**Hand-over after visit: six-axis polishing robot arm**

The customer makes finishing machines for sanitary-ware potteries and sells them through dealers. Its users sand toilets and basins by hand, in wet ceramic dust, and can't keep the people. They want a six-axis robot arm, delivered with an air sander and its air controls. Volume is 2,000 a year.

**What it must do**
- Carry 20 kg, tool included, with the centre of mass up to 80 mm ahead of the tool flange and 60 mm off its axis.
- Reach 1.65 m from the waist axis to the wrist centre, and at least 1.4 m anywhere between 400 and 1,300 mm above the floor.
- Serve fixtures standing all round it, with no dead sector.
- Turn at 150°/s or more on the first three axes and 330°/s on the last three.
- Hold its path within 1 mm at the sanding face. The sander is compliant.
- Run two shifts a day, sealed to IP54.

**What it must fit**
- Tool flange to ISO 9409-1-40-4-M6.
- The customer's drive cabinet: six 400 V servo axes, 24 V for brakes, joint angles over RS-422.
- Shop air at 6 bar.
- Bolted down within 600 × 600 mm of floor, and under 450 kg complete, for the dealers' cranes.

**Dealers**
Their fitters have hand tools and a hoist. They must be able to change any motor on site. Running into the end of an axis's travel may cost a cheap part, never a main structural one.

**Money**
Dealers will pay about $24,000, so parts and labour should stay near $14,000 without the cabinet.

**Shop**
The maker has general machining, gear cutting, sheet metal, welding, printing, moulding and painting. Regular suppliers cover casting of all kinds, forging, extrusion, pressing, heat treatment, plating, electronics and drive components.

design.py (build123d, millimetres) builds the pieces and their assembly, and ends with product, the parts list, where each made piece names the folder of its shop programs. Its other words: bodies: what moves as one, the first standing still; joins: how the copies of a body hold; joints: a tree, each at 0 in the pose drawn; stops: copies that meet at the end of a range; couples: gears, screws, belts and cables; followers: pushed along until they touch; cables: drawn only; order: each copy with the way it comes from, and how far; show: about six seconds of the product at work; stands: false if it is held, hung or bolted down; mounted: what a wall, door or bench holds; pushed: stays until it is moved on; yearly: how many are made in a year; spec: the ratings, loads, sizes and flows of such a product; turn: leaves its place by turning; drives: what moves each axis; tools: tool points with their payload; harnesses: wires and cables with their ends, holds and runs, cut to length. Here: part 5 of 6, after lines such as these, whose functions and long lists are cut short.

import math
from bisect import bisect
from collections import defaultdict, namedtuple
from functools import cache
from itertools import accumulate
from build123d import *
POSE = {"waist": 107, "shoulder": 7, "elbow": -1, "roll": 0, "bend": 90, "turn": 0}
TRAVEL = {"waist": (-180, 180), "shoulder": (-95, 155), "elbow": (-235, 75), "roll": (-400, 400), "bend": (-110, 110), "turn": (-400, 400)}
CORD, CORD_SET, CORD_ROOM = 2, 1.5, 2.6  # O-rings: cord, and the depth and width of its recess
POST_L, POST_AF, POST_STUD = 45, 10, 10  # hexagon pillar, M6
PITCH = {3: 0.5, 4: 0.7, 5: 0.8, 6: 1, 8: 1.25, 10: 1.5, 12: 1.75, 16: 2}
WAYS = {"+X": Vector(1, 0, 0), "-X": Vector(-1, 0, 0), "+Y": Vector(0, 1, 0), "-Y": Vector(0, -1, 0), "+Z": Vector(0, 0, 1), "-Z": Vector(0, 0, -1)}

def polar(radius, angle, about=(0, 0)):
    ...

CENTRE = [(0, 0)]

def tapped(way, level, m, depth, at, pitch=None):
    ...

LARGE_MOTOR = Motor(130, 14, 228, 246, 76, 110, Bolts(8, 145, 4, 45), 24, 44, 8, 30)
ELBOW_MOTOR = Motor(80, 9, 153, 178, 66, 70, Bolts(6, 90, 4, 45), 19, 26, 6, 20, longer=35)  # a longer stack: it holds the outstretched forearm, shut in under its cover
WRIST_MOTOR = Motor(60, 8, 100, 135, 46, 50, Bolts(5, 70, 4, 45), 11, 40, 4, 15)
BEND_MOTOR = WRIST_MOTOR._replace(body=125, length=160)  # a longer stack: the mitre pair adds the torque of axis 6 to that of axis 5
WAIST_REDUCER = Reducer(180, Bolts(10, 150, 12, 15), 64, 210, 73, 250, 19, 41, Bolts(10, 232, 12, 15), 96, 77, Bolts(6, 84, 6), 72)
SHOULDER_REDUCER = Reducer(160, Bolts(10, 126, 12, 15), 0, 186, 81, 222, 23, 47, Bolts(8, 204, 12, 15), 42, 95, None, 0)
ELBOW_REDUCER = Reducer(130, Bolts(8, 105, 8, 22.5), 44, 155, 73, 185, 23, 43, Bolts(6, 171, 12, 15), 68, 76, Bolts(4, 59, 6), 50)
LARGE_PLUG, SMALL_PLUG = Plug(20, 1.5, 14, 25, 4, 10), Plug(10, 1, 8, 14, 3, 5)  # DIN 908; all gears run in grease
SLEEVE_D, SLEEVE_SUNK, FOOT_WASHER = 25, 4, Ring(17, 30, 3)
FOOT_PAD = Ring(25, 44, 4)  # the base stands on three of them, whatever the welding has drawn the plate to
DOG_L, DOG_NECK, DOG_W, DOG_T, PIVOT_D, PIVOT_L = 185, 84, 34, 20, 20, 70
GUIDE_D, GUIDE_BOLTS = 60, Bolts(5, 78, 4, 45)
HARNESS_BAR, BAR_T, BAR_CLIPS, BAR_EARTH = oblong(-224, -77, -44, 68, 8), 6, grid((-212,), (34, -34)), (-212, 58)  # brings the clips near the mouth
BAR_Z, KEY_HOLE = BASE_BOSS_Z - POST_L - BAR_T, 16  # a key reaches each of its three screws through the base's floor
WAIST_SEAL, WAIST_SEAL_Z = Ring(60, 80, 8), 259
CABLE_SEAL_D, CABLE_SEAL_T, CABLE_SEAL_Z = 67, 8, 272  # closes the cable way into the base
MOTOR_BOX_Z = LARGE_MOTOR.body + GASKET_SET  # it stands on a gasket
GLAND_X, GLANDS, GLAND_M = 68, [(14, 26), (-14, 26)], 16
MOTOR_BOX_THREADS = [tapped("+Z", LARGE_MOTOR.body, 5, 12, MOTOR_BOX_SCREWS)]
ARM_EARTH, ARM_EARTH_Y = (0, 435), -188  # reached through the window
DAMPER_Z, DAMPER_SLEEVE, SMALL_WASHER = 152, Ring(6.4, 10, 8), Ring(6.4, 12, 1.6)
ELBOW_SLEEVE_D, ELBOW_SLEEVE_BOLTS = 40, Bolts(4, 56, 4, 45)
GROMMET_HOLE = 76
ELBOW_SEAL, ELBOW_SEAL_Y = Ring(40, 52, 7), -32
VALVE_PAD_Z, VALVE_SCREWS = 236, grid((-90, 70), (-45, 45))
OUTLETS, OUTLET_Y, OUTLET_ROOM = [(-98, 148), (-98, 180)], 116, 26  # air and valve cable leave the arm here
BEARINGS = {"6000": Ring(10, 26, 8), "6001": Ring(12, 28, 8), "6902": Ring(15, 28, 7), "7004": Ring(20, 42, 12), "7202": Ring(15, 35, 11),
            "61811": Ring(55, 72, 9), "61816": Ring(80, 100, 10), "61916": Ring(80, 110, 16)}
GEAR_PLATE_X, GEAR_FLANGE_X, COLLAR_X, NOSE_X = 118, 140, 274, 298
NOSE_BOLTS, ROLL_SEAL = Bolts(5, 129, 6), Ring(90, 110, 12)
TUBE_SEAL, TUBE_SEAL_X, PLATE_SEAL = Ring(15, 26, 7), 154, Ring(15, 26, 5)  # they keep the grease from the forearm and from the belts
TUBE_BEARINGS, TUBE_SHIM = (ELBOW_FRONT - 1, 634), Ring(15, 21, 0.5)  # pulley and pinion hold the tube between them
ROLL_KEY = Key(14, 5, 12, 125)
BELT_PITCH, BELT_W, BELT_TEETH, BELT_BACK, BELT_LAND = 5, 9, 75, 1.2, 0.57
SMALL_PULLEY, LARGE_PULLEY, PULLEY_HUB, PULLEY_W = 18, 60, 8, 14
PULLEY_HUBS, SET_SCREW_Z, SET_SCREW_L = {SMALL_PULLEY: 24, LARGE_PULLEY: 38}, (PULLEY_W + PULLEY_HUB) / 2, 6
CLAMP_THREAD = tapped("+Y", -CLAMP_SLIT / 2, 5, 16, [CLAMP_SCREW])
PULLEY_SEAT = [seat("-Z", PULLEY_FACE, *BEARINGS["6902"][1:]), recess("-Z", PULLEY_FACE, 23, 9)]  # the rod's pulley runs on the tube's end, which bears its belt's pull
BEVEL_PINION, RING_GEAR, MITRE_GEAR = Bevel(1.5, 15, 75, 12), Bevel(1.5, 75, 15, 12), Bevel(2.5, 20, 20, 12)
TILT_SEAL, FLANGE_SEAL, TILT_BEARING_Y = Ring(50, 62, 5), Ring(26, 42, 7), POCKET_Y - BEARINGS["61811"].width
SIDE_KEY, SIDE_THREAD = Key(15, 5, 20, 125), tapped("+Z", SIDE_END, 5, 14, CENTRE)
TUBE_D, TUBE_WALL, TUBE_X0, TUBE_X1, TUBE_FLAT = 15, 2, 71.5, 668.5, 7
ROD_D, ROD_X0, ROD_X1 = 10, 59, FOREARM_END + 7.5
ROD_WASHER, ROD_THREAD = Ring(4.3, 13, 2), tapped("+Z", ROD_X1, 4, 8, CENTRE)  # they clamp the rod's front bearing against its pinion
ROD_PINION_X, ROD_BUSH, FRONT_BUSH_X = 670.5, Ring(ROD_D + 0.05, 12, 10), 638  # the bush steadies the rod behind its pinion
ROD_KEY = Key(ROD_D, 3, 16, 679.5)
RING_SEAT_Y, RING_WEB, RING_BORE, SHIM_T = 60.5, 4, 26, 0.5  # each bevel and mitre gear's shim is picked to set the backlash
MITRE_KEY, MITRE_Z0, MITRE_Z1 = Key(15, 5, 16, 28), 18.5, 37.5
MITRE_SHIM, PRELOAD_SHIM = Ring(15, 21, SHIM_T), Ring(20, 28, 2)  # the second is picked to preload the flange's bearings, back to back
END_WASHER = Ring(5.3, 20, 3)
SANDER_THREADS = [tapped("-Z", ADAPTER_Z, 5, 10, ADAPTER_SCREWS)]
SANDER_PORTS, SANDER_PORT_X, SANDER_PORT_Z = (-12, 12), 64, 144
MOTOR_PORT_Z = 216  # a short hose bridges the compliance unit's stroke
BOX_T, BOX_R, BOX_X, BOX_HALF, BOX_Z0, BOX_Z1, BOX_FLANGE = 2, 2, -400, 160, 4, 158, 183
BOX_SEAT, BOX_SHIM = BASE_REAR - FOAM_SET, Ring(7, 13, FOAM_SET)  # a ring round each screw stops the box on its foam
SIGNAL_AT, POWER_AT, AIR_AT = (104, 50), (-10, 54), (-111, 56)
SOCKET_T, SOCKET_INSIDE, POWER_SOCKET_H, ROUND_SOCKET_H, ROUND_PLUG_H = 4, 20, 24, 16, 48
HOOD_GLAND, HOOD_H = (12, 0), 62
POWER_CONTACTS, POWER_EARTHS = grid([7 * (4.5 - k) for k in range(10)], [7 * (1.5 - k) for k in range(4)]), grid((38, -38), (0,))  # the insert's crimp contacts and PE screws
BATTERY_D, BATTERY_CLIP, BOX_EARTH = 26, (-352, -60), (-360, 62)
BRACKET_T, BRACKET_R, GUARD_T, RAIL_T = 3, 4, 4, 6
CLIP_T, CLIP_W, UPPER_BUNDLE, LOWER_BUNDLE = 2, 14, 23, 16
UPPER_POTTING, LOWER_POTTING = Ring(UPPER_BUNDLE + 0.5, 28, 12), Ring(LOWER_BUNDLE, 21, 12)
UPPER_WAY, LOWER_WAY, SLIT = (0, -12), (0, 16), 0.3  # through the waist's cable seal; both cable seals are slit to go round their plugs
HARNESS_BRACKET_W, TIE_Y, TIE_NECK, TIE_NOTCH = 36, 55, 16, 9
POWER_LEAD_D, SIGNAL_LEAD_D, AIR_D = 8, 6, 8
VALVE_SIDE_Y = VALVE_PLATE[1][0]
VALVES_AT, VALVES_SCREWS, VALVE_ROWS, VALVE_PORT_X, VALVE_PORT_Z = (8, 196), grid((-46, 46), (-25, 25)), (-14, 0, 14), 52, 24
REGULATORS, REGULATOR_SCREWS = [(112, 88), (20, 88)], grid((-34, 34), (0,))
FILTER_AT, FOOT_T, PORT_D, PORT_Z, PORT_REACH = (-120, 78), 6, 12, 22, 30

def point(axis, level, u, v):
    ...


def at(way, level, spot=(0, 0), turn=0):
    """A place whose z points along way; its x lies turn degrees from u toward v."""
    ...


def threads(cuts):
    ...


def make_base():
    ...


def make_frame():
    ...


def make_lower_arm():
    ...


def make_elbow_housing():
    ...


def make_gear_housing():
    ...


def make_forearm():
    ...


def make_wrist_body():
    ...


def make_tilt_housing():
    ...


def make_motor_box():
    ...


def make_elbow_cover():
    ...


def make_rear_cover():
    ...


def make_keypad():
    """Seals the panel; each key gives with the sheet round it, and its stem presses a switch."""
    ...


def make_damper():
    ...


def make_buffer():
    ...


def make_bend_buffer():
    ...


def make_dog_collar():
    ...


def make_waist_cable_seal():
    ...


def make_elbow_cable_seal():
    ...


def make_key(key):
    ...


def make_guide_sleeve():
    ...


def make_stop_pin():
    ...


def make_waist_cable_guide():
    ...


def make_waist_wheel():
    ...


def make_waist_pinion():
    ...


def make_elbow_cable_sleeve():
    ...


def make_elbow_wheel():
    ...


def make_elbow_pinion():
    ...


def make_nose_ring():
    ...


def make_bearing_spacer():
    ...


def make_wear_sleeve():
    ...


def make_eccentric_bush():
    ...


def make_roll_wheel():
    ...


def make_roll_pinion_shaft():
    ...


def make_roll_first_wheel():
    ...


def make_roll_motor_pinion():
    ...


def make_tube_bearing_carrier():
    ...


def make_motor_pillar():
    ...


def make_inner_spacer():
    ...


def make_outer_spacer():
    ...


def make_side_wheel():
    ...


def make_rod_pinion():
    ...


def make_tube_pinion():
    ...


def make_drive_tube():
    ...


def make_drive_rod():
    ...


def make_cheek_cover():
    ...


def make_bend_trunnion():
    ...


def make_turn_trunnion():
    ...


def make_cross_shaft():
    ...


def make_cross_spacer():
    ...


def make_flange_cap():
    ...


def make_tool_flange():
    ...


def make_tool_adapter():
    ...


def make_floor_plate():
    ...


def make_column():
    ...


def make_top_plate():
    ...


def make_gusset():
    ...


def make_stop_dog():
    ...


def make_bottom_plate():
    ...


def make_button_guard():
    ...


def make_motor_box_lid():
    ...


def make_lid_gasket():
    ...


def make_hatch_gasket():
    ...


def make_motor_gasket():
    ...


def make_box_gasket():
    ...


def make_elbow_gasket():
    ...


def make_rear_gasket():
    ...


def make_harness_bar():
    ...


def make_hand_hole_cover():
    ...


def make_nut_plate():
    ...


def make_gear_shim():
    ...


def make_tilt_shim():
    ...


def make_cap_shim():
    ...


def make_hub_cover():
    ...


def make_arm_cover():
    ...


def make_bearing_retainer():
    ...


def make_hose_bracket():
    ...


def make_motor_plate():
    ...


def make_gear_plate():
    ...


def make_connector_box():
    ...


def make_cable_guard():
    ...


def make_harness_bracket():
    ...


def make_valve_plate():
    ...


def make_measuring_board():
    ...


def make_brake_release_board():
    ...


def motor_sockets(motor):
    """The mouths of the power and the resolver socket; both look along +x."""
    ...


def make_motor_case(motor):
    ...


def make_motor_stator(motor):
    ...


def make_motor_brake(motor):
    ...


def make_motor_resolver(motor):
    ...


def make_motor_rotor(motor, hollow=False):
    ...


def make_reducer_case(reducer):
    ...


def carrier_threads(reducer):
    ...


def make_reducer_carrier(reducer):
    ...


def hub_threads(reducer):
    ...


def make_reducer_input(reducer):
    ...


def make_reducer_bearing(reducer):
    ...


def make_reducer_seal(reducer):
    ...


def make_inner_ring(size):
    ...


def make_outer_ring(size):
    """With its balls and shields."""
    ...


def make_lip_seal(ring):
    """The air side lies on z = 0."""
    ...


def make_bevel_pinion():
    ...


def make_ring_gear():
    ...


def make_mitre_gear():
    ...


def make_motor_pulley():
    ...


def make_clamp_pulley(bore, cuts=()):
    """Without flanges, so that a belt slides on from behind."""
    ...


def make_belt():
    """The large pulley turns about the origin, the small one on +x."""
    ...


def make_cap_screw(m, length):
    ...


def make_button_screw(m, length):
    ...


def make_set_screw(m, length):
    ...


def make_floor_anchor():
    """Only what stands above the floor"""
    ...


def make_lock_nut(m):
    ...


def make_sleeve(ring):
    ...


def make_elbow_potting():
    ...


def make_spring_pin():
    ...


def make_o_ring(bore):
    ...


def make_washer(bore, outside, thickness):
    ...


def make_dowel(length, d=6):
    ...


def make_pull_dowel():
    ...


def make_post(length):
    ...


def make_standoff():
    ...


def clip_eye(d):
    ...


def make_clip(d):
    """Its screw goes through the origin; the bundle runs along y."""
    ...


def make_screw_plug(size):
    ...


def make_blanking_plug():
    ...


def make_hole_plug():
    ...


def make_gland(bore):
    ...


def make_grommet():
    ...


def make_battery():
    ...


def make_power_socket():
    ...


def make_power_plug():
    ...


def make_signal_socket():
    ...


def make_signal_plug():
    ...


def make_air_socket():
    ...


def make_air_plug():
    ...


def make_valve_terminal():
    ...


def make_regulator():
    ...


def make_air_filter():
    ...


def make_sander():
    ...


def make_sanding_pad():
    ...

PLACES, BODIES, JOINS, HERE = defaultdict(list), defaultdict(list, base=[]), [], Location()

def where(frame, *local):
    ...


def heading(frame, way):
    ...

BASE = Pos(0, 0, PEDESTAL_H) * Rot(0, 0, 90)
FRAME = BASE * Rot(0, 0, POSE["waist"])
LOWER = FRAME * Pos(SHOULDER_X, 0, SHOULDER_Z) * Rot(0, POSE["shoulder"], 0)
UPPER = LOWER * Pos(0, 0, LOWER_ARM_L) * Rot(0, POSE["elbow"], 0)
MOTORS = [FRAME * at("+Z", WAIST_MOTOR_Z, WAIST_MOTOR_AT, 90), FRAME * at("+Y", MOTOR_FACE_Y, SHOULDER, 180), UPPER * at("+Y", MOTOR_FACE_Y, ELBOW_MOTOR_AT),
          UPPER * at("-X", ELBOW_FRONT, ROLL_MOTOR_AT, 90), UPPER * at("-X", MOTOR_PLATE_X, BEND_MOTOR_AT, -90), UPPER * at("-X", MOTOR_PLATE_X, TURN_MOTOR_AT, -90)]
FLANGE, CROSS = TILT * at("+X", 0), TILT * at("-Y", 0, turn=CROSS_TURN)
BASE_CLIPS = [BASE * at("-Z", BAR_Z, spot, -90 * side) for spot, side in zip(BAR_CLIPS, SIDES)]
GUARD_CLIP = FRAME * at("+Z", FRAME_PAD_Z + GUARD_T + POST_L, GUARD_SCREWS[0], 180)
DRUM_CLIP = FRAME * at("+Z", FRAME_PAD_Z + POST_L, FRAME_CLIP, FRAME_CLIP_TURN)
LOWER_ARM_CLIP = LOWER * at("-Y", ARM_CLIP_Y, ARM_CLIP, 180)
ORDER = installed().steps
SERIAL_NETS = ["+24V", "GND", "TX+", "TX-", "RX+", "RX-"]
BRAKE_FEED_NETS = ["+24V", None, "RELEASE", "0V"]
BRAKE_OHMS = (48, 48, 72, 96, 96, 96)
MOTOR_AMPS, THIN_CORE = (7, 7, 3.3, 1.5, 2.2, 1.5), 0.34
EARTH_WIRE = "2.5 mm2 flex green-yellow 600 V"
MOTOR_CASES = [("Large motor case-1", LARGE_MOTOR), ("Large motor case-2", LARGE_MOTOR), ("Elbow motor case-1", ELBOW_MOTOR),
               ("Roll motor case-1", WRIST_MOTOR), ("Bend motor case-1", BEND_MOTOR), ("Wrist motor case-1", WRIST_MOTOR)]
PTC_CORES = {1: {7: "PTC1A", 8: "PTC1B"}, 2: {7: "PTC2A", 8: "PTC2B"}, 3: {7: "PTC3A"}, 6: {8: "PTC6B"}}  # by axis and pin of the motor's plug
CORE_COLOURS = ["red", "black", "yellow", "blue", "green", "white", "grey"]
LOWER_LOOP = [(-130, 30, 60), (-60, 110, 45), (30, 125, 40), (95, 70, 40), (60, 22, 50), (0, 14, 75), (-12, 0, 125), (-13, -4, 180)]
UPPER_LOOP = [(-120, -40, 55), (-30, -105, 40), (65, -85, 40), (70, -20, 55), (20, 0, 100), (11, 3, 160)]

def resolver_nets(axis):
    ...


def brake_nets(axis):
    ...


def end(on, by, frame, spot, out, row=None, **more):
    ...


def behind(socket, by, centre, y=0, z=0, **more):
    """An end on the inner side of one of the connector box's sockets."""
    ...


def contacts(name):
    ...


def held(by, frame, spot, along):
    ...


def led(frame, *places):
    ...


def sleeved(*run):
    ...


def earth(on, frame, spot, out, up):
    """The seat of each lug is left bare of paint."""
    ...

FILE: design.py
def motor_harness(name, axes, refs, split, lug):
    """Two screened cables to each motor; at split the motor cables' jackets end, and the brake wires part from the phases."""
    ends = {"power": contacts(name), "earth": lug, "brakes": {"board": "Brake release board-1", "ref": refs[0]},
            **{f"resolvers {ref}": {"board": "Measuring board-1", "ref": ref, "keyed": "axis numbers and lead length"} for ref in refs},
            "split": held("strip", BASE, split, "+X")}
    wires, cables, poles = [], [], iter(ends["power"]["pins"])
    for k, axis in enumerate(axes):
        case, motor = MOTOR_CASES[axis - 1]
        for tag, plug, mouth in zip(("motor", "resolver"), ("Mini-Fit 2x4", "Micro-Fit 2x4"), motor_sockets(motor)):
            ends[f"{tag}{axis}"] = end(case, plug, MOTORS[axis - 1], mouth, "+X", "+Y", keyed="axis number and lead length", fitted_in_place=motor is LARGE_MOTOR)
        (size, d), amps = (1, POWER_LEAD_D) if motor is LARGE_MOTOR else (THIN_CORE, 6.5), MOTOR_AMPS[axis - 1]
        lines = [(net, f"power.{next(poles)}", pin, colour, size, amps * (net != "PE"))
                 for pin, (net, colour) in enumerate(((f"U{axis}", "brown"), (f"V{axis}", "black"), (f"W{axis}", "grey"), ("PE", "green-yellow")), 1)]
        lines += [(net, f"brakes.{2 * k + pin}", 4 + pin, colour, THIN_CORE, 24 / BRAKE_OHMS[axis - 1]) for pin, (net, colour) in enumerate(zip(brake_nets(axis), ("red", "blue")), 1)]
        lines += [(net, f"power.{next(poles)}", pin, "white", THIN_CORE, 0.001) for pin, net in PTC_CORES.get(axis, {}).items()]
        lines = list(enumerate(lines, len(wires) + 1))
        wires += [[net, start, f"split.{core}", f"{mm2} mm2 flex {colour} 600 V", load] for core, (net, start, _, colour, mm2, load) in lines]
        cables += [{"kind": f"orange {len(lines)}x{size} screened high-torsion robot cable 600 V", "d": d, "from": "split", "to": f"motor{axis}",
                    "cores": [[net, str(core), str(pin), f"{colour} {mm2} mm2", load] for core, (net, _, pin, colour, mm2, load) in lines]},
                   {"kind": "6x0.14 screened twisted-pair high-torsion robot cable with drain wire", "d": 4.6, "from": f"resolvers {refs[k // 2]}", "to": f"resolver{axis}",
                    "cores": [[net, str(7 * (k % 2) + pin), str(pin), colour, 0.03] for pin, (net, colour) in enumerate(zip(resolver_nets(axis), CORE_COLOURS), 1)]}]
    return {"name": name, "after": "@hub cover", "ends": ends, "wires": wires, "cables": cables}


def in_waist_seal(plug, spot):
    return held(plug, FRAME, (*spot, CABLE_SEAL_Z + UPPER_POTTING.width / 2), "+Z") | {"after": plug}


def lower_harness():
    harness = motor_harness("Lower harness", (1, 2), ["J2"], (-270, 16, 73), earth("Earth screw-2", BASE, (*BAR_EARTH, BAR_Z), "-X", "-Z"))
    harness["ends"]["bond"] = behind("Power", "ferrule", POWER_AT, *POWER_EARTHS[1])
    harness["wires"].append(["PE", "bond.1", "earth.1", EARTH_WIRE])
    harness["holds"] = {"base": held("Small clip-2", BASE_CLIPS[0], clip_eye(LOWER_BUNDLE), "+Y") | {"after": "Small clip-2"}, "seal": in_waist_seal("Lower potting-1", LOWER_WAY),
                        "guard": held("Small clip-1", GUARD_CLIP, clip_eye(LOWER_BUNDLE), "+Y") | {"after": "Small clip-1"}}
    harness["runs"] = [sleeved("power", 175, *led(BASE, (-315, 65, 55)), "split"), sleeved("brakes", 180, *led(BASE, (-315, 105, 100)), "split"), ["split", 58, "base"],
                       ["resolvers J2", 240, *led(BASE, (-290, 80, 115)), "base"], ["earth", 150, *led(BASE, (-275, 62, 70), (-280, 35, 60)), "base"], ["bond", 235, *led(BASE, (-310, -45, 110)), "base"],
                       {"via": ["base", 710, *led(BASE, *LOWER_LOOP), "seal",
                                130, *led(FRAME, (-4, 40, 330)), "guard"], "cover": "orange braid"}]
    for axis, length, way in ((1, 325, [(-25, 170, 375), (-110, 160, 490)]), (2, 240, [(-10, 180, 350), (-5, 225, 405)])):
        for tag, gland, tail, (y, z) in zip(("motor", "resolver"), ("Power", "Signal"), (88, 93), GLANDS):
            hold = f"{gland.lower()} gland {axis}"
            harness["holds"][hold] = held(f"{gland} gland-{axis}", MOTORS[axis - 1], (GLAND_X + 14, y, MOTOR_BOX_Z + z), "+X")
            run = ["guard", length, *led(FRAME, *way), hold]
            harness["runs"] += [run if tag == "motor" else {"via": run, "cover": "orange sleeve"}, [hold, tail, f"{tag}{axis}"]]
    return harness


VALVES = UPPER * at("+Y", VALVE_SIDE_Y, VALVES_AT)
FILTER, REAR_REGULATOR, FRONT_REGULATOR = (UPPER * Pos(*spot, VALVE_PAD_Z + BRACKET_T + PORT_Z) for spot in (FILTER_AT, *REGULATORS[::-1]))


def port(on, frame, way):
    return end(on, "fitting", frame, WAYS[way] * PORT_REACH, way)


def valve_port(way, row):
    return end("Valve terminal-1", "fitting", VALVES, (WAYS[way].X * VALVE_PORT_X, VALVE_ROWS[row], VALVE_PORT_Z), way)


def sander_port(z):
    return end("Sander-1", "fitting", FLANGE, (-SANDER_PORT_X, 0, z), "-X")


def upper_harness():
    harness = motor_harness("Upper harness", (3, 4, 5, 6), ["J3", "J5"], (-270, -12, 68), earth("Earth screw-1", LOWER, point("Y", ARM_EARTH_Y, *ARM_EARTH), "+X", "+Y"))
    harness["ends"] |= {"air": behind("Air", "fitting", AIR_AT), "filter": port("Air filter-1", FILTER, "+Y"), "outputs": contacts("outputs"),
                        "valves": end("Valve terminal-1", "M8 4", VALVES, (0, VALVE_ROWS[0] - 6.5, VALVE_PORT_Z), "-Y", fitted_in_place=True)}
    harness["cables"] += [{"kind": "blue PU hose 8x6", "d": AIR_D, "from": "air", "to": "filter"},
                          {"kind": "4x0.25 robot cable", "d": 5, "from": "outputs", "to": "valves",
                           "cores": [[net, str(pin), str(pin), colour, 0.15] for pin, (net, colour) in enumerate(zip(("SPIN", "STROKE", "PRESS", "COM"), CORE_COLOURS), 1)]}]
    harness["wires"] += [["PE", "power.20", "earth.1", EARTH_WIRE], *([f"PTC{axis}B", f"motor{axis}.8", f"motor{axis + 1}.7", f"{THIN_CORE} mm2 flex white 600 V", 0.001] for axis in (3, 4, 5))]
    clips = {"drum": ("Large clip-1", DRUM_CLIP), "arm": ("Large clip-2", LOWER_ARM_CLIP), "base": ("Large clip-3", BASE_CLIPS[1])}
    harness["holds"] = {**{name: held(by, frame, clip_eye(UPPER_BUNDLE), "+Y") | {"after": by} for name, (by, frame) in clips.items()},
                        "seal": in_waist_seal("Upper potting-1", UPPER_WAY), "elbow": held(None, UPPER, (0, TIE_Y, 0), "+Y") | {"tie": "Harness bracket-1"},
                        **{name: held(f"{gland} gland-3", UPPER, (x, OUTLET_Y + 14, z), "+Y") for gland, name, (x, z) in zip(("Power", "Signal"), ("air outlet", "cable outlet"), OUTLETS)}}
    harness["runs"] = [
        sleeved("power", 175, *led(BASE, (-315, -70, 40)), "split"), sleeved("brakes", 180, *led(BASE, (-315, 75, 90)), "split"), ["split", 58, "base"],
        sleeved("resolvers J3", 235, *led(BASE, (-290, -70, 105)), "base"), sleeved("resolvers J5", 240, *led(BASE, (-295, -115, 115)), "base"),
        ["outputs", 245, *led(BASE, (-295, -100, 80)), "base"], ["air", 255, *led(BASE, (-300, -125, 60)), "base"],
        ["arm", 225, *led(LOWER, (25, -165, 350), (52, -178, 412)), "earth"],
        {"via": ["base", 660, *led(BASE, *UPPER_LOOP), "seal", 104, *led(FRAME, (-8, -27, 323)), "drum",
                 830, *led(FRAME, (-50, -210, 325), (50, -315, 380), (145, -280, 440)), *led(LOWER, (0, -225, 0), (0, -175, 70), (-8, -162, 170)), "arm",
                 670, *led(LOWER, (-10, -170, 500), (-4, -198, 630), (0, -182, 690)), *led(UPPER, (0, -135, 0), (0, -25, 0)), "elbow"], "cover": "braid"},
        sleeved("elbow", 310, *led(UPPER, (5, 108, 22), (40, 135, 48), (72, 135, 14), (40, 140, -20)), "motor3"),
        sleeved("elbow", 255, *led(UPPER, (5, 105, -28), (38, 120, -62), (68, 128, -32), (38, 140, 0)), "resolver3"),
        *(["elbow", 290, *led(UPPER, (-12, 98, 18), (-60, 98, 55), (-78, 85, 110), (-45, 78, 138)), name] for name in ("motor4", "resolver4")),
        *(["elbow", 320, *led(UPPER, (-12, 98, 18), (-55, 85, 45), (-85, 20, 72), (-91, -45, 110)), name] for name in ("motor5", "resolver5")),
        *(["elbow", 210, *led(UPPER, (-12, 98, 18), (-52, 85, 50), (-66, 58, 95)), name] for name in ("motor6", "resolver6")),
        ["elbow", 330, *led(UPPER, (-15, 105, 18), (-75, 95, 48), (-100, 45, 95), (-100, 55, 142)), "air outlet",
         280, *led(UPPER, (-85, 175, 128), (-60, 180, 160), (-75, 170, 240), (-110, 145, 261)), "filter"],
        ["elbow", 350, *led(UPPER, (-12, 98, 28), (-45, 95, 45), (-85, 90, 55), (-108, 60, 110), (-104, 62, 170)), "cable outlet",
         230, *led(UPPER, (-85, 170, 205), (-45, 165, 275), (-5, 160, 283)), "valves"]]
    return harness


def lead(name, start, length, way, finish, after=None, cover=None, **cable):
    """One cable or hose between two ends."""
    run = ["a", length, *way, "b"]
    return {"name": name, **({"after": after} if after else {}), "ends": {"a": start, "b": finish},
            "runs": [{"via": run, "cover": cover} if cover else run], "cables": [{"from": "a", "to": "b", **cable}]}


def cores(nets, amps):
    return [[net, str(pin), str(pin), colour, amps] for pin, (net, colour) in enumerate(zip(nets, CORE_COLOURS), 1) if net]


def floor_lead(name, by, spot, height, length, way, **cable):
    """From a plug on the connector box to the cabinet or the air main."""
    plug = end(f"{name} socket-1", by, BASE, (BOX_X - height, *spot), "-X", drawn=f"{name} plug-1")
    far = {"by": "open", "at": where(BASE, *way[-1]), "out": heading(BASE, tuple((Vector(way[-2]) - Vector(way[-1])).normalized()))}
    return lead(f"{name} supply", plug, length, led(BASE, *way[:-1]), far, **cable)


HARNESSES = [
    lower_harness(),
    upper_harness(),
    {"name": "Earth lead", "after": "Earth nut-1", "runs": [["socket", 105, *led(BASE, (-322, 46, 28)), "box"]], "wires": [["PE", "socket.1", "box.1", EARTH_WIRE]],
     "ends": {"socket": behind("Power", "ferrule", POWER_AT, *POWER_EARTHS[0]), "box": earth("Button screw M5x12-2", BASE, (*BOX_EARTH, BOX_Z0 + BOX_T), "+X", "+Z")}},
    lead("Serial lead", behind("Signal", "solder", SIGNAL_AT, pitch=3), 385, led(BASE, (-320, 95, 45), (-285, 0, 32), (-300, -95, 95)), {"board": "Measuring board-1", "ref": "J1"},
         "@battery", kind="6x0.14 screened twisted-pair cable", d=4.6, cores=cores(SERIAL_NETS, 0.5)),
    lead("Brake feed", contacts("Brake feed"), 145, led(BASE, (-325, 45, 85)), {"board": "Brake release board-1", "ref": "J1", "keyed": "reaches no other socket"},
         "@battery", kind="3x0.5 cable", d=5, cores=cores(BRAKE_FEED_NETS, 2.1)),
    lead("Battery lead", end("Battery-1", "lead", PLACES["Battery"][0], (0, 0, 25), "+Z"), 160, led(BASE, (-350, -110, 25), (-335, -80, 70)), {"board": "Measuring board-1", "ref": "J4"},
         "@battery", kind="2x0.14 cable", d=2.6, cores=cores(("BAT", "GND"), 0.01)),
    lead("Filter hose", port("Air filter-1", FILTER, "+X"), 84, [], port("Regulator-2", REAR_REGULATOR, "-X"), kind="black PU hose 8x6", d=AIR_D),
    lead("Link hose", port("Regulator-2", REAR_REGULATOR, "+X"), 32, [], port("Regulator-1", FRONT_REGULATOR, "-X"), kind="black PU hose 8x6", d=AIR_D),
    lead("Force hose", port("Regulator-2", REAR_REGULATOR, "+Y"), 195, led(UPPER, (45, 160, 265), (105, 165, 245)), valve_port("+X", 0), kind="black PU hose 6x4", d=6),
    lead("Speed hose", port("Regulator-1", FRONT_REGULATOR, "+Y"), 180, led(UPPER, (118, 165, 250), (120, 170, 195)), valve_port("+X", 2), kind="black PU hose 8x6", d=AIR_D),
    lead("Sander hose", sander_port(SANDER_PORT_Z), 125, led(FLANGE, (-100, 0, 180)), sander_port(MOTOR_PORT_Z), kind="black PU hose 8x6", d=AIR_D),
    floor_lead("Power", "heavy-duty", (POWER_AT[0] + HOOD_GLAND[0], POWER_AT[1]), POWER_SOCKET_H + HOOD_H, 1330,
               [(-555, 2, -10), (-470, 15, -150), (-320, -20, -270), (-195, -168, -342), (0, -205, -345), (260, -215, -352), (420, -260, -366)], kind="grey motor cable", d=25, amps=max(MOTOR_AMPS)),
    floor_lead("Signal", "M23", SIGNAL_AT, ROUND_SOCKET_H + ROUND_PLUG_H, 530, [(-512, 100, 0), (-450, 145, -180), (-420, 195, -330), (-480, 205, -368), (-520, 200, -372)], kind="black signal cable", d=14, amps=0.5),
    floor_lead("Air", "fitting", AIR_AT, ROUND_SOCKET_H + ROUND_PLUG_H, 1220,
               [(-505, -130, 5), (-400, -135, -140), (-220, -158, -300), (0, -184, -325), (260, -192, -350), (425, -238, -373)], kind="blue PU hose 12x8", d=12),
]

# The dress pack is bought ready made: a self-retracting twin coil hose, which pulls out as the wrist turns, and the stroke sensor's lead.
# While it is fitted, the controller keeps roll and turn within half a turn each way. It and the two spare hoses are only drawn, without their ties
HOSE_D, COIL_D, COIL_PITCH = 9, 44, 22
COIL_SPINE = [(-15, 196, 154), (63, 182, 123), (122, 170, 85), (186, 150, 88), (226, 124, 126), (256, 108, 92), (278, 102, 36), (335, 100, 1), (411, 100, -6),
              (500, 105, 25), (581, 112, 64), (642, 116, 78), (686, 122, 38), (664, 136, -12), (622, 150, -24)]
SENSOR_LEAD = [(60, 158, 196), (120, 160, 225), (170, 140, 215), (222, 105, 176), (262, 80, 117), (312, 70, 60), (410, 70, 30), (534, 78, 84), (655, 95, 118), (733, 98, 83), (752, 80, 30), (772, 42, -4)]
SPARE_HOSE = [(2, 100, 350), (-6, 135, 348), (-57, 160, 287), (-115, 120, 240), (-142, 78, 228)]


def carrier(x):
    return "upper arm" if x < NOSE_X else "forearm"


def strung(frame, places, body):
    """A cable's points, each with the way from the one before to the one after."""
    return [[body(p[0]), where(frame, *p), heading(frame, tuple((Vector(b) - Vector(a)).normalized()))]
            for a, p, b in zip(places[:1] + places, places, places[1:] + places[-1:])]


def coil_hose(phase, valve, port_y):
    spine, start = Edge.make_spline([Vector(p) for p in COIL_SPINE]), valve_port("-X", valve)
    count, turns = 4 * round(spine.length / COIL_PITCH), []
    for k in range(count + 1):
        centre, along = spine @ (k / count), spine % (k / count)
        across = along.cross(WAYS["+Y"]).normalized()
        u, v = polar(COIL_D / 2, phase + 90 * k)
        arm = across * u + along.cross(across) * v
        turns.append([carrier(centre.X), where(UPPER, *(centre + arm)), heading(UPPER, tuple((along.cross(arm) + along * (COIL_PITCH / math.tau)).normalized()))])
    return [["upper arm", start["at"], start["out"]], ["upper arm", where(UPPER, -66, 185, 178 + port_y), heading(UPPER, (0, 0.8, -0.6))], *turns,
            ["forearm", where(UPPER, 640, 125, -58 + port_y / 2), heading(UPPER, (0.6, -0.8, 0))],
            ["flange", where(FLANGE, port_y, -SANDER_PORT_X, SANDER_PORT_Z), heading(FLANGE, "+Y")]]


CABLES = [
    *({"d": HOSE_D, "finish": "#1550e8 plastic", "through": coil_hose(*hose)} for hose in zip((0, 180), (2, 0), SANDER_PORTS)),
    {"d": 8, "finish": "black rubber", "through": strung(UPPER, SENSOR_LEAD, lambda x: carrier(x) if x < SENSOR_LEAD[-1][0] else "flange")},
    *({"d": 8, "finish": finish, "through": strung(FRAME * Pos(0, 0, rise), SPARE_HOSE, lambda x: "frame")} for finish, rise in (("#1550e8 plastic", 0), ("white plastic", -10))),
]


def copies(name, piece):
    return [place * piece for place in PLACES[name]]


if __name__ == "__main__":
    assembly = Compound(children=[
        *copies("Floor plate", make_floor_plate()),  # Floor plate
        *copies("Column", make_column()),  # Column
        *copies("Gusset", make_gusset()),  # Gusset
        *copies("Top plate", make_top_plate()),  # Top plate
        *copies("Guide sleeve", make_guide_sleeve()),  # Guide sleeve
        *copies("Base", make_base()),  # Base
        *copies("Stop dog", make_stop_dog()),  # Stop dog
        *copies("Dog collar", make_dog_collar()),  # Dog collar
        *copies("Bottom plate", make_bottom_plate()),  # Bottom plate
        *copies("Connector box", make_connector_box()),  # Connector box
        *copies("Button guard", make_button_guard()),  # Button guard
        *copies("Measuring board", make_measuring_board()),  # Measuring board
        *copies("Brake release board", make_brake_release_board()),  # Brake release board
        *copies("Waist cable guide", make_waist_cable_guide()),  # Waist cable guide
        *copies("Waist cable seal", make_waist_cable_seal()),  # Waist cable seal
        *copies("Frame", make_frame()),  # Frame
        *copies("Waist wheel", make_waist_wheel()),  # Waist wheel
        *copies("Waist pinion", make_waist_pinion()),  # Waist pinion
        *copies("Cable guard", make_cable_guard()),  # Cable guard
        *copies("Motor box", make_motor_box()),  # Motor box
        *copies("Lid gasket", make_lid_gasket()),  # Lid gasket

        *copies("Motor gasket", make_motor_gasket()),  # Motor gasket
        *copies("Hatch gasket", make_hatch_gasket()),  # Hatch gasket
        *copies("Box gasket", make_box_gasket()),  # Box gasket
        *copies("Elbow gasket", make_elbow_gasket()),  # Elbow gasket
        *copies("Rear gasket", make_rear_gasket()),  # Rear gasket
        *copies("Keypad", make_keypad()),  # Keypad
        *copies("Harness bar", make_harness_bar()),  # Harness bar
        *copies("Harness bracket", make_harness_bracket()),  # Harness bracket
        *copies("Nut plate", make_nut_plate()),  # Nut plate
        *copies("Gear shim", make_gear_shim()),  # Gear shim
        *copies("Motor box lid", make_motor_box_lid()),  # Motor box lid
        *copies("Lower arm", make_lower_arm()),  # Lower arm
        *copies("Damper", make_damper()),  # Damper
        *copies("Buffer", make_buffer()),  # Buffer
        *copies("Stop pin", make_stop_pin()),  # Stop pin
        *copies("Hub cover", make_hub_cover()),  # Hub cover
        *copies("Arm cover", make_arm_cover()),  # Arm cover
        *copies("Hand hole cover", make_hand_hole_cover()),  # Hand hole cover
        *copies("Elbow cable sleeve", make_elbow_cable_sleeve()),  # Elbow cable sleeve
        *copies("Elbow cable seal", make_elbow_cable_seal()),  # Elbow cable seal
        *copies("Elbow housing", make_elbow_housing()),  # Elbow housing
        *copies("Elbow wheel", make_elbow_wheel()),  # Elbow wheel
        *copies("Elbow pinion", make_elbow_pinion()),  # Elbow pinion
        *copies("Elbow cover", make_elbow_cover()),  # Elbow cover
        *copies("Rear cover", make_rear_cover()),  # Rear cover
        *copies("Gear plate", make_gear_plate()),  # Gear plate
        *copies("Gear housing", make_gear_housing()),  # Gear housing
        *copies("Nose ring", make_nose_ring()),  # Nose ring
        *copies("Motor plate", make_motor_plate()),  # Motor plate
        *copies("Motor pillar", make_motor_pillar()),  # Motor pillar
        *copies("Roll motor pinion", make_roll_motor_pinion()),  # Roll motor pinion
        *copies("Roll first wheel", make_roll_first_wheel()),  # Roll first wheel
        *copies("Roll pinion shaft", make_roll_pinion_shaft()),  # Roll pinion shaft
        *copies("Roll wheel", make_roll_wheel()),  # Roll wheel
        *copies("Bearing spacer", make_bearing_spacer()),  # Bearing spacer
        *copies("Wear sleeve", make_wear_sleeve()),  # Wear sleeve
        *copies("Eccentric bush", make_eccentric_bush()),  # Eccentric bush
        *copies("Forearm", make_forearm()),  # Forearm
        *copies("Tube bearing carrier", make_tube_bearing_carrier()),  # Tube bearing carrier
        *copies("Drive tube", make_drive_tube()),  # Drive tube
        *copies("Tube pinion", make_tube_pinion()),  # Tube pinion
        *copies("Drive rod", make_drive_rod()),  # Drive rod
        *copies("Rod pinion", make_rod_pinion()),  # Rod pinion
        *copies("Wrist body", make_wrist_body()),  # Wrist body
        *copies("Bend buffer", make_bend_buffer()),  # Bend buffer
        *copies("Bearing retainer", make_bearing_retainer()),  # Bearing retainer
        *copies("Inner spacer", make_inner_spacer()),  # Inner spacer
        *copies("Outer spacer", make_outer_spacer()),  # Outer spacer
        *copies("Side wheel", make_side_wheel()),  # Side wheel
        *copies("Cheek cover", make_cheek_cover()),  # Cheek cover
        *copies("Tilt housing", make_tilt_housing()),  # Tilt housing
        *copies("Bend trunnion", make_bend_trunnion()),  # Bend trunnion
        *copies("Turn trunnion", make_turn_trunnion()),  # Turn trunnion
        *copies("Cross shaft", make_cross_shaft()),  # Cross shaft
        *copies("Cross spacer", make_cross_spacer()),  # Cross spacer
        *copies("Flange cap", make_flange_cap()),  # Flange cap
        *copies("Tilt shim", make_tilt_shim()),  # Tilt shim
        *copies("Cap shim", make_cap_shim()),  # Cap shim
        *copies("Tool flange", make_tool_flange()),  # Tool flange
        *copies("Tool adapter", make_tool_adapter()),  # Tool adapter
        *copies("Valve plate", make_valve_plate()),  # Valve plate
        *copies("Hose bracket", make_hose_bracket()),  # Hose bracket
        *copies("Large motor case", make_motor_case(LARGE_MOTOR)),  # Large motor case
        *copies("Large motor stator", make_motor_stator(LARGE_MOTOR)),  # Large motor stator
        *copies("Large motor brake", make_motor_brake(LARGE_MOTOR)),  # Large motor brake
        *copies("Large motor resolver", make_motor_resolver(LARGE_MOTOR)),  # Large motor resolver
        *copies("Large motor rotor", make_motor_rotor(LARGE_MOTOR)),  # Large motor rotor
        *copies("Elbow motor case", make_motor_case(ELBOW_MOTOR)),  # Elbow motor case
        *copies("Elbow motor stator", make_motor_stator(ELBOW_MOTOR)),  # Elbow motor stator
        *copies("Elbow motor brake", make_motor_brake(ELBOW_MOTOR)),  # Elbow motor brake
        *copies("Elbow motor resolver", make_motor_resolver(ELBOW_MOTOR)),  # Elbow motor resolver
        *copies("Elbow motor rotor", make_motor_rotor(ELBOW_MOTOR)),  # Elbow motor rotor
        *copies("Wrist motor case", make_motor_case(WRIST_MOTOR)),  # Wrist motor case
        *copies("Wrist motor stator", make_motor_stator(WRIST_MOTOR)),  # Wrist motor stator
        *copies("Wrist motor brake", make_motor_brake(WRIST_MOTOR)),  # Wrist motor brake
        *copies("Wrist motor resolver", make_motor_resolver(WRIST_MOTOR)),  # Wrist motor resolver
        *copies("Wrist motor rotor", make_motor_rotor(WRIST_MOTOR)),  # Wrist motor rotor
        *copies("Bend motor case", make_motor_case(BEND_MOTOR)),  # Bend motor case
        *copies("Bend motor stator", make_motor_stator(BEND_MOTOR)),  # Bend motor stator
        *copies("Bend motor brake", make_motor_brake(BEND_MOTOR)),  # Bend motor brake
        *copies("Bend motor resolver", make_motor_resolver(BEND_MOTOR)),  # Bend motor resolver
        *copies("Bend motor rotor", make_motor_rotor(BEND_MOTOR)),  # Bend motor rotor
        *copies("Roll motor case", make_motor_case(WRIST_MOTOR)),  # Roll motor case
        *copies("Roll motor stator", make_motor_stator(WRIST_MOTOR)),  # Roll motor stator
        *copies("Roll motor brake", make_motor_brake(WRIST_MOTOR)),  # Roll motor brake
        *copies("Roll motor resolver", make_motor_resolver(WRIST_MOTOR)),  # Roll motor resolver
        *copies("Roll motor rotor", make_motor_rotor(WRIST_MOTOR, hollow=True)),  # Roll motor rotor
        *copies("Waist reducer case", make_reducer_case(WAIST_REDUCER)),  # Waist reducer case
        *copies("Waist reducer carrier", make_reducer_carrier(WAIST_REDUCER)),  # Waist reducer carrier
        *copies("Waist reducer input", make_reducer_input(WAIST_REDUCER)),  # Waist reducer input
        *copies("Waist reducer bearing", make_reducer_bearing(WAIST_REDUCER)),  # Waist reducer bearing
        *copies("Waist reducer seal", make_reducer_seal(WAIST_REDUCER)),  # Waist reducer seal
        *copies("Shoulder reducer case", make_reducer_case(SHOULDER_REDUCER)),  # Shoulder reducer case
        *copies("Shoulder reducer carrier", make_reducer_carrier(SHOULDER_REDUCER)),  # Shoulder reducer carrier
        *copies("Shoulder reducer input", make_reducer_input(SHOULDER_REDUCER)),  # Shoulder reducer input
        *copies("Shoulder reducer bearing", make_reducer_bearing(SHOULDER_REDUCER)),  # Shoulder reducer bearing
        *copies("Shoulder reducer seal", make_reducer_seal(SHOULDER_REDUCER)),  # Shoulder reducer seal
        *copies("Elbow reducer case", make_reducer_case(ELBOW_REDUCER)),  # Elbow reducer case
        *copies("Elbow reducer carrier", make_reducer_carrier(ELBOW_REDUCER)),  # Elbow reducer carrier
        *copies("Elbow reducer input", make_reducer_input(ELBOW_REDUCER)),  # Elbow reducer input
        *copies("Elbow reducer bearing", make_reducer_bearing(ELBOW_REDUCER)),  # Elbow reducer bearing
        *copies("Elbow reducer seal", make_reducer_seal(ELBOW_REDUCER)),  # Elbow reducer seal
        *copies("Bearing 6000 inner ring", make_inner_ring("6000")),  # Bearing 6000 inner ring
        *copies("Bearing 6000 outer ring", make_outer_ring("6000")),  # Bearing 6000 outer ring
        *copies("Bearing 6001 inner ring", make_inner_ring("6001")),  # Bearing 6001 inner ring
        *copies("Bearing 6001 outer ring", make_outer_ring("6001")),  # Bearing 6001 outer ring
        *copies("Bearing 6902 inner ring", make_inner_ring("6902")),  # Bearing 6902 inner ring
        *copies("Bearing 6902 outer ring", make_outer_ring("6902")),  # Bearing 6902 outer ring
        *copies("Bearing 7004 inner ring", make_inner_ring("7004")),  # Bearing 7004 inner ring
        *copies("Bearing 7004 outer ring", make_outer_ring("7004")),  # Bearing 7004 outer ring
        *copies("Bearing 7202 inner ring", make_inner_ring("7202")),  # Bearing 7202 inner ring
        *copies("Bearing 7202 outer ring", make_outer_ring("7202")),  # Bearing 7202 outer ring
        *copies("Bearing 61811 inner ring", make_inner_ring("61811")),  # Bearing 61811 inner ring
        *copies("Bearing 61811 outer ring", make_outer_ring("61811")),  # Bearing 61811 outer ring
        *copies("Bearing 61816 inner ring", make_inner_ring("61816")),  # Bearing 61816 inner ring
        *copies("Bearing 61816 outer ring", make_outer_ring("61816")),  # Bearing 61816 outer ring
        *copies("Bearing 61916 inner ring", make_inner_ring("61916")),  # Bearing 61916 inner ring
        *copies("Bearing 61916 outer ring", make_outer_ring("61916")),  # Bearing 61916 outer ring
        *copies("Waist seal", make_lip_seal(WAIST_SEAL)),  # Waist seal
        *copies("Elbow seal", make_lip_seal(ELBOW_SEAL)),  # Elbow seal
        *copies("Roll seal", make_lip_seal(ROLL_SEAL)),  # Roll seal
        *copies("Tube seal", make_lip_seal(TUBE_SEAL)),  # Tube seal
        *copies("Plate seal", make_lip_seal(PLATE_SEAL)),  # Plate seal
        *copies("Tilt seal", make_lip_seal(TILT_SEAL)),  # Tilt seal
        *copies("Flange seal", make_lip_seal(FLANGE_SEAL)),  # Flange seal
        *copies("Bevel pinion", make_bevel_pinion()),  # Bevel pinion
        *copies("Ring gear", make_ring_gear()),  # Ring gear
        *copies("Mitre gear", make_mitre_gear()),  # Mitre gear
        *copies("Belt", make_belt()),  # Belt
        *copies("Motor pulley", make_motor_pulley()),  # Motor pulley
        *copies("Tube pulley", make_clamp_pulley(TUBE_D)),  # Tube pulley
        *copies("Rod pulley", make_clamp_pulley(ROD_D, PULLEY_SEAT)),  # Rod pulley
        *copies("Key 3x16", make_key(ROD_KEY)),  # Key 3x16
        *copies("Key 5x12", make_key(ROLL_KEY)),  # Key 5x12
        *copies("Key 5x16", make_key(MITRE_KEY)),  # Key 5x16
        *copies("Key 5x20", make_key(SIDE_KEY)),  # Key 5x20
        *copies("Large grease plug", make_screw_plug(LARGE_PLUG)),  # Large grease plug
        *copies("Grease plug", make_screw_plug(SMALL_PLUG)),  # Grease plug
        *copies("Blanking plug", make_blanking_plug()),  # Blanking plug
        *copies("Hole plug", make_hole_plug()),  # Hole plug
        *copies("Rod bush", make_sleeve(ROD_BUSH)),  # Rod bush
        *copies("Spring pin", make_spring_pin()),  # Spring pin
        *copies("Damper sleeve", make_sleeve(DAMPER_SLEEVE)),  # Damper sleeve
        *copies("Upper potting", make_sleeve(UPPER_POTTING)),  # Upper potting
        *copies("Lower potting", make_sleeve(LOWER_POTTING)),  # Lower potting
        *copies("Elbow potting", make_elbow_potting()),  # Elbow potting
        *copies("Waist O-ring", make_o_ring(GUIDE_D + 2)),  # Waist O-ring
        *copies("Elbow O-ring", make_o_ring(ELBOW_SLEEVE_D + 2)),  # Elbow O-ring
        *copies("Grommet", make_grommet()),  # Grommet
        *copies("Battery", make_battery()),  # Battery
        *copies("Power socket", make_power_socket()),  # Power socket
        *copies("Power plug", make_power_plug()),  # Power plug
        *copies("Signal socket", make_signal_socket()),  # Signal socket
        *copies("Signal plug", make_signal_plug()),  # Signal plug
        *copies("Air socket", make_air_socket()),  # Air socket
        *copies("Air plug", make_air_plug()),  # Air plug
        *copies("Valve terminal", make_valve_terminal()),  # Valve terminal
        *copies("Regulator", make_regulator()),  # Regulator
        *copies("Air filter", make_air_filter()),  # Air filter
        *copies("Sander", make_sander()),  # Sander
        *copies("Sanding pad", make_sanding_pad()),  # Sanding pad
        *copies("Floor anchor", make_floor_anchor()),  # Floor anchor
        *copies("Power gland", make_gland(POWER_LEAD_D)),  # Power gland
        *copies("Signal gland", make_gland(SIGNAL_LEAD_D)),  # Signal gland
        *copies("Small clip", make_clip(LOWER_BUNDLE)),  # Small clip
        *copies("Large clip", make_clip(UPPER_BUNDLE)),  # Large clip
        *copies("Battery clip", make_clip(BATTERY_D)),  # Battery clip
        *copies("Pillar M6x45", make_post(POST_L)),  # Pillar M6x45
        *copies("Standoff", make_standoff()),  # Standoff
        *copies("Dowel 6x16", make_dowel(16)),  # Dowel 6x16
        *copies("Dowel 6x28", make_dowel(28)),  # Dowel 6x28
        *copies("Dowel 6x35", make_dowel(35)),  # Dowel 6x35
        *copies("Dog pivot", make_pull_dowel()),  # Dog pivot
        *copies("Washer M16", make_washer(*FOOT_WASHER)),  # Washer M16
        *copies("Shaft end washer", make_washer(*END_WASHER)),  # Shaft end washer
        *copies("Washer M6", make_washer(*SMALL_WASHER)),  # Washer M6
        *copies("Washer M24", make_washer(*FOOT_PAD)),  # Washer M24
        *copies("Box shim", make_washer(*BOX_SHIM)),  # Box shim
        *copies("Tube shim", make_washer(*TUBE_SHIM)),  # Tube shim
        *copies("Preload shim", make_washer(*PRELOAD_SHIM)),  # Preload shim
        *copies("Mitre shim", make_washer(*MITRE_SHIM)),  # Mitre shim
        *copies("Rod end washer", make_washer(*ROD_WASHER)),  # Rod end washer
        *copies("Lock nut M4", make_lock_nut(4)),  # Lock nut M4
        *copies("Lock nut M5", make_lock_nut(5)),  # Lock nut M5
        *copies("Earth nut", make_lock_nut(5)),  # Earth nut
        *copies("Earth screw", make_cap_screw(5, 8)),  # Earth screw
        *copies("Set screw M4x6", make_set_screw(4, SET_SCREW_L)),  # Set screw M4x6
        *copies("Set screw M6x20", make_set_screw(6, 2 * POST_STUD)),  # Set screw M6x20
        *copies("Button screw M3x5", make_button_screw(3, 5)),  # Button screw M3x5
        *copies("Button screw M4x10", make_button_screw(4, 10)),  # Button screw M4x10
        *copies("Button screw M4x12", make_button_screw(4, 12)),  # Button screw M4x12
        *copies("Button screw M4x16", make_button_screw(4, 16)),  # Button screw M4x16
        *copies("Button screw M5x10", make_button_screw(5, 10)),  # Button screw M5x10
        *copies("Button screw M5x12", make_button_screw(5, 12)),  # Button screw M5x12
        *copies("Screw M3x8", make_cap_screw(3, 8)),  # Screw M3x8
        *copies("Screw M3x10", make_cap_screw(3, 10)),  # Screw M3x10
        *copies("Screw M4x10", make_cap_screw(4, 10)),  # Screw M4x10
        *copies("Screw M4x12", make_cap_screw(4, 12)),  # Screw M4x12
        *copies("Screw M4x20", make_cap_screw(4, 20)),  # Screw M4x20
        *copies("Screw M5x10", make_cap_screw(5, 10)),  # Screw M5x10
        *copies("Screw M5x12", make_cap_screw(5, 12)),  # Screw M5x12
        *copies("Screw M5x16", make_cap_screw(5, 16)),  # Screw M5x16
        *copies("Screw M5x20", make_cap_screw(5, 20)),  # Screw M5x20
        *copies("Screw M5x40", make_cap_screw(5, 40)),  # Screw M5x40
        *copies("Screw M6x8", make_cap_screw(6, 8)),  # Screw M6x8
        *copies("Screw M6x12", make_cap_screw(6, 12)),  # Screw M6x12
        *copies("Screw M6x16", make_cap_screw(6, 16)),  # Screw M6x16
        *copies("Screw M6x20", make_cap_screw(6, 20)),  # Screw M6x20
        *copies("Screw M6x25", make_cap_screw(6, 25)),  # Screw M6x25
        *copies("Screw M6x30", make_cap_screw(6, 30)),  # Screw M6x30
        *copies("Screw M6x35", make_cap_screw(6, 35)),  # Screw M6x35
        *copies("Screw M6x40", make_cap_screw(6, 40)),  # Screw M6x40
        *copies("Screw M8x25", make_cap_screw(8, 25)),  # Screw M8x25
        *copies("Screw M8x35", make_cap_screw(8, 35)),  # Screw M8x35
        *copies("Screw M8x40", make_cap_screw(8, 40)),  # Screw M8x40
        *copies("Screw M10x35", make_cap_screw(10, 35)),  # Screw M10x35
        *copies("Screw M10x40", make_cap_screw(10, 40)),  # Screw M10x40
        *copies("Screw M16x70", make_cap_screw(16, 70)),  # Screw M16x70
    ])

# ================================================================ the product
ORANGE, BLACK, GREY = "#f2601e paint", "black paint", "light grey paint"
MADE = [
    ("mild steel S235", BLACK, ["Floor plate", "Column", "Gusset"]),
    ("mild steel S235", "zinc steel", ["Harness bar", "Harness bracket", "Nut plate", "Stop pin"]),
    ("structural steel S355", BLACK, ["Top plate", "Hose bracket"]),
    ("cast iron", ORANGE, ["Base"]),
    ("ductile iron", ORANGE, ["Frame", "Lower arm", "Tilt housing"]),
    ("aluminium A356", ORANGE, ["Elbow housing", "Gear housing", "Forearm", "Wrist body", "Motor box"]),  # the wrist body is hardened to T6: its fork bears the bend's end stops
    ("aluminium 6061-T6", ORANGE, ["Gear plate", "Nose ring", "Cheek cover"]),
    ("steel C45", ORANGE, ["Flange cap"]),
    ("aluminium 6061-T6", "aluminium", ["Tube bearing carrier", "Tool adapter", "Motor plate", "Motor pillar"]),
    ("aluminium 5052-H32", ORANGE, ["Motor box lid", "Hub cover", "Arm cover", "Hand hole cover"]),
    ("aluminium 5052-H32", GREY, ["Button guard", "Valve plate"]),
    ("steel DC01", BLACK, ["Connector box", "Bottom plate"]),
    ("structural steel S355", ORANGE, ["Cable guard", "Stop dog"]),
    ("steel DC01", "steel", ["Bearing retainer", "Gear shim", "Tilt shim", "Cap shim"]),
    ("case-hardening steel 16MnCr5", "steel", ["Waist wheel", "Waist pinion", "Elbow wheel", "Elbow pinion", "Roll motor pinion", "Roll first wheel",
                                               "Roll pinion shaft", "Roll wheel", "Tube pinion", "Rod pinion", "Side wheel"]),
    ("alloy steel 42CrMo4", "steel", ["Drive tube", "Drive rod", "Cross shaft", "Bend trunnion", "Turn trunnion", "Tool flange"]),
    ("steel C45", "steel", ["Guide sleeve", "Bearing spacer", "Inner spacer", "Outer spacer", "Cross spacer", "Eccentric bush", "Wear sleeve", "Waist cable guide", "Elbow cable sleeve"]),
    ("PC-ABS", "#f2601e plastic", ["Elbow cover", "Rear cover"]),
    ("rubber NBR", "#f2601e plastic", ["Damper", "Buffer", "Bend buffer", "Dog collar"]),
    ("rubber NBR", "black rubber", ["Lid gasket", "Motor gasket", "Hatch gasket", "Waist cable seal", "Elbow cable seal"]),
    ("foam", "black rubber", ["Box gasket", "Elbow gasket", "Rear gasket"]),  # closed-cell EPDM
    ("silicone", "light grey plastic", ["Keypad"]),
    ("FR4", "green plastic", ["Measuring board", "Brake release board"]),
]
PIECES = {name: {"folder": name.lower().replace(" ", "_"), "material": material, "finish": finish} for material, finish, names in MADE for name in names}


def bought(piece, name, material, grams, finish=None, **more):
    PIECES[piece] = {"bought": name, "material": material, "grams": grams, "finish": finish or material, **more}


MOTOR_PARTS = [("case", "aluminium"), ("stator", "copper"), ("brake", "steel"), ("resolver", "steel"), ("rotor", "steel")]
for kind, rating, paint, masses in (("Large", "130 frame, 2 kW, 9.5 N m, 7 A, to 4500 rpm", ORANGE, (2400, 3400, 1100, 140, 2400)),
                                    ("Elbow", "80 frame, 1.1 kW, 3.5 N m, 3.3 A, to 5000 rpm", BLACK, (1280, 1720, 500, 120, 1120)),
                                    ("Wrist", "60 frame, 400 W, 1.3 N m, 1.5 A, to 6000 rpm", BLACK, (560, 510, 200, 65, 350)),
                                    ("Bend", "60 frame, 600 W, 1.9 N m, 2.2 A, to 6000 rpm", BLACK, (640, 720, 240, 65, 440)),
                                    ("Roll", "60 frame, 400 W, 1.3 N m, 1.5 A, to 6000 rpm, shaft bored 10 x 22 and cross-drilled for a plug-in pinion", BLACK, (560, 510, 200, 65, 325))):
    for (part, material), grams in zip(MOTOR_PARTS, masses):
        bought(f"{kind} motor {part}", f"AC servo motor 400 V, {rating}, with resolver, PTC thermistor and 24 V brake", material, grams, paint if part == "case" else None)
PIECES["Large motor case"]["threads"] = threads(MOTOR_BOX_THREADS)

for kind, reducer, name, masses in (("Waist", WAIST_REDUCER, "hollow cycloidal reducer 36.75:1, 980 N m", (5650, 11200, 620, 350, 50)),
                                    ("Shoulder", SHOULDER_REDUCER, "cycloidal reducer 145:1, 1225 N m", (4300, 7800, 360, 310, 45)),
                                    ("Elbow", ELBOW_REDUCER, "hollow cycloidal reducer 59:1, 400 N m", (2800, 4800, 360, 250, 35))):
    for (part, holes), grams in zip((("case", []), ("carrier", carrier_threads(reducer)), ("input", hub_threads(reducer)), ("bearing", [])), masses):
        bought(f"{kind} reducer {part}", f"{name}, with main bearings", "steel", grams, threads=threads(holes))
    bought(f"{kind} reducer seal", f"rotary shaft seal {reducer.carrier} x {reducer.carrier + 14} x 8, type A, nbr", "rubber", masses[-1], "black rubber")

for size, grams in zip(BEARINGS, (19, 22, 16, 68, 45, 83, 150, 370)):
    bore, outside, width = BEARINGS[size]
    name = f"{'angular contact' if size[0] == '7' else 'sealed deep groove'} ball bearing {size}, {bore} x {outside} x {width}"
    bought(f"Bearing {size} inner ring", name, "steel", round(0.35 * grams))
    bought(f"Bearing {size} outer ring", name, "steel", round(0.65 * grams))

for kind, ring, lips, grams in (("Waist", WAIST_SEAL, "AS", 30), ("Elbow", ELBOW_SEAL, "A", 12), ("Roll", ROLL_SEAL, "AS", 60), ("Tube", TUBE_SEAL, "A", 5),
                                ("Plate", PLATE_SEAL, "A", 4), ("Tilt", TILT_SEAL, "AS", 11), ("Flange", FLANGE_SEAL, "AS", 11)):  # the dust lip of type AS is not drawn
    bought(f"{kind} seal", "rotary shaft seal {} x {} x {}, type {}, nbr".format(*ring, lips), "rubber", grams, "black rubber")

bought("Motor pulley", f"timing pulley HTD 5M, {SMALL_PULLEY} teeth, for {BELT_W} mm belt, bore {WRIST_MOTOR.shaft} with keyway", "aluminium", 28,
       threads=threads([tapped("+X", PULLEY_HUBS[SMALL_PULLEY] / 2, 4, 6.5, [(0, SET_SCREW_Z)])]))
for piece, bore, grams in (("Tube pulley", TUBE_D, 215), ("Rod pulley", f"{ROD_D}, counterbored {PULLEY_SEAT[0].size} H7", 208)):
    bought(piece, f"timing pulley HTD 5M, {LARGE_PULLEY} teeth, for {BELT_W} mm belt, clamping hub, bore {bore}", "aluminium", grams, threads=threads([CLAMP_THREAD]))
bought("Belt", f"timing belt round-tooth {BELT_PITCH} mm, {BELT_W} wide, endless, {BELT_PITCH * BELT_TEETH} long, {BELT_TEETH} teeth, high-torque grade", "rubber", 14, "black rubber", flexible=True)
for piece, bevel, bore, grams in (("Ring gear", RING_GEAR, f"{RING_BORE} H7", 525), ("Mitre gear", MITRE_GEAR, f"{MITRE_KEY.shaft} S6", 130)):
    bought(piece, f"bevel gear, module {bevel.module}, {bevel.teeth} teeth, bore {bore}, hardened and lapped", "steel", grams)
bought("Bevel pinion", f"bevel gear, module {BEVEL_PINION.module}, {BEVEL_PINION.teeth} teeth, on its {SIDE_KEY.shaft} mm shaft, hardened and lapped", "steel", 150, threads=threads([SIDE_THREAD]))
for key in (ROD_KEY, SIDE_KEY, ROLL_KEY, MITRE_KEY):
    bought(f"Key {key.width}x{key.length}", f"parallel key DIN6885 A {key.width} x {key.width} x {key.length}, steel C45", "steel", round(0.0075 * key.width ** 2 * key.length, 1))


def stud(d, pitch, length):
    return [{"male": True, "d": d, "pitch": pitch, "from": [0, 0, 0], "to": [0, 0, -length]}]


bought(f"Pillar M6x{POST_L}", f"hexagon pillar M6 x {POST_L}, male-female", "steel", 29, "zinc steel", threads=stud(6, PITCH[6], POST_STUD) + threads([tapped("+Z", POST_L, 6, 13, CENTRE)]))
for piece, d in (("Power gland", POWER_LEAD_D), ("Signal gland", SIGNAL_LEAD_D)):
    bought(piece, f"cable gland M16 x 1.5 for {d} mm cable", "brass", 22, ORANGE, threads=stud(GLAND_M, 1.5, 8))
for piece, size, grams in (("Large grease plug", LARGE_PLUG, 44), ("Grease plug", SMALL_PLUG, 7)):
    bought(piece, f"screw plug DIN 908 M{size.m} x {size.pitch} with bonded seal", "steel", grams, "blackened steel", threads=stud(*size[:3]))
bought("Blanking plug", f"blanking plug for a {AIR_D} mm push-in fitting", "PA6", 1, "black plastic")
bought("Hole plug", f"push-in sealing plug for a {KEY_HOLE} mm hole", "PA6", 2, "black plastic")
bought("Dog pivot", f"hardened dowel pin {PIVOT_D} m6 x {PIVOT_L} with pulling thread, steel, ISO 8735", "steel", 158)
bought("Rod bush", "wrapped composite bush 10 x 12 x 10", "steel", 2.5)
bought("Spring pin", "slotted spring pin ISO 8752 2.5 x 16, heavy duty, 4.38 kN", "spring steel", 0.368, flexible=True)
bought("Damper sleeve", "steel spacer {} x {} x {}".format(*DAMPER_SLEEVE), "steel", 3, "zinc steel")
for piece, grams in (("Upper potting", 5), ("Lower potting", 3), ("Elbow potting", 6)):
    bought(piece, "two-part polyurethane cable potting resin", "TPE", grams, "black plastic")
for piece, ring, grams in (("Tube shim", TUBE_SHIM, 0.7), ("Box shim", BOX_SHIM, 1), ("Mitre shim", MITRE_SHIM, 0.7), ("Preload shim", PRELOAD_SHIM, 4.7)):
    bought(piece, "shim ring DIN 988 {} x {} x {}".format(*ring), "steel", grams)
bought("Floor anchor", "bonded floor anchor M16 with nut and washer", "steel", 110, "zinc steel")
for piece, ring, grams in (("Shaft end washer", END_WASHER, 7), ("Rod end washer", ROD_WASHER, 2)):
    bought(piece, "large washer {} x {} x {}".format(*ring), "steel", grams)
for piece, d in (("Small clip", LOWER_BUNDLE), ("Large clip", UPPER_BUNDLE), ("Battery clip", BATTERY_D)):
    bought(piece, f"cable clip, P shape, {d} mm, PA6", "PA6", round(d / 6), "black plastic")
bought("Grommet", f"open grommet for a {GROMMET_HOLE} mm hole", "rubber", 12, "black rubber")
bought("Battery", "primary lithium battery 3.6 V 8.5 Ah, size C, with fuse, lead and plug", "PVC", 55, "blue plastic")
bought("Power socket", "heavy-duty connector, panel housing with 40-pole crimp insert and two PE screws, 500 V 16 A", "aluminium", 210, GREY)
bought("Power plug", "heavy-duty connector, hood with 40-pole crimp insert, 500 V 16 A", "aluminium", 290, GREY)
bought("Signal socket", "circular connector M23, 12-pole flange socket", "zinc", 110, "nickel")
bought("Signal plug", "circular connector M23, 12-pole plug", "zinc", 100, "nickel")
bought("Air socket", "bulkhead air coupling, 6 mm bore, 10 bar", "aluminium", 90)
bought("Air plug", "air coupling plug for 12 mm hose, 10 bar", "aluminium", 55)
bought("Valve terminal", "valve terminal, two 3/2 solenoid valves 24 V 1 W, 600 l/min, 10 bar, and a sensor input", "aluminium", 380, "dark grey plastic")
bought("Regulator", "precision pressure regulator 0 to 8 bar", "aluminium", 260, GREY)
bought("Air filter", "air filter 5 micron, 10 bar", "aluminium", 130)
bought("Sander", "air motor 250 W, 6 bar, with sanding pad and pneumatic compliance unit", "aluminium", 3000, threads=threads(SANDER_THREADS))
bought("Sanding pad", PIECES["Sander"]["bought"], "PA6", 160, "white plastic")
for piece, name in (("Standoff", "STANDOFF M3x12"), ("Earth screw", "ISO4762 M5x8"), ("Earth nut", "ISO10511 M5"),
                    ("Waist O-ring", f"ORING {GUIDE_D + 2}x{CORD}"), ("Elbow O-ring", f"ORING {ELBOW_SLEEVE_D + 2}x{CORD}")):
    PIECES[piece] = {"bought": name}
STANDARDS = {"Screw": "ISO4762", "Button screw": "ISO7380", "Set screw": "ISO4026", "Lock nut": "ISO10511", "Washer": "ISO7089", "Dowel": "ISO2338"}
for piece in PLACES:
    kind, _, size = piece.rpartition(" ")
    if kind in STANDARDS:
        PIECES[piece] = {"bought": f"{STANDARDS[kind]} {size}"}


def hinge(name, on, place, moves=None):
    travel = {"range": [end - POSE[name] for end in TRAVEL[name]]} if name in TRAVEL else {}
    return {"name": name, "type": "hinge", "on": on, "moves": moves or name, "at": list(place.position), "axis": heading(place, "+Z"), **travel}


def geared(follows, drive, ratio, *between, **more):
    return {"follows": follows, "drive": drive, "ratio": ratio, "between": list(between), **more}


def servo(joint, stator, rotor, rated, peak, speed, **more):
    return {"joint": joint, "by": [stator, rotor], "rated": rated, "peak": peak, "speed": speed, "brake": True, **more}


product = {
    "name": "Six-axis polishing robot",
    "yearly": 2000,
    "pieces": PIECES,
    "bodies": dict(BODIES),
    # Inner rings, lip seals, keys, dowels and the bush are drawn size on size, and take their grip from their tolerances
    # Cap screws are of class 12.9; their threadlocker and the sealant on the joint faces of the gear cases are not listed
    "joins": JOINS,
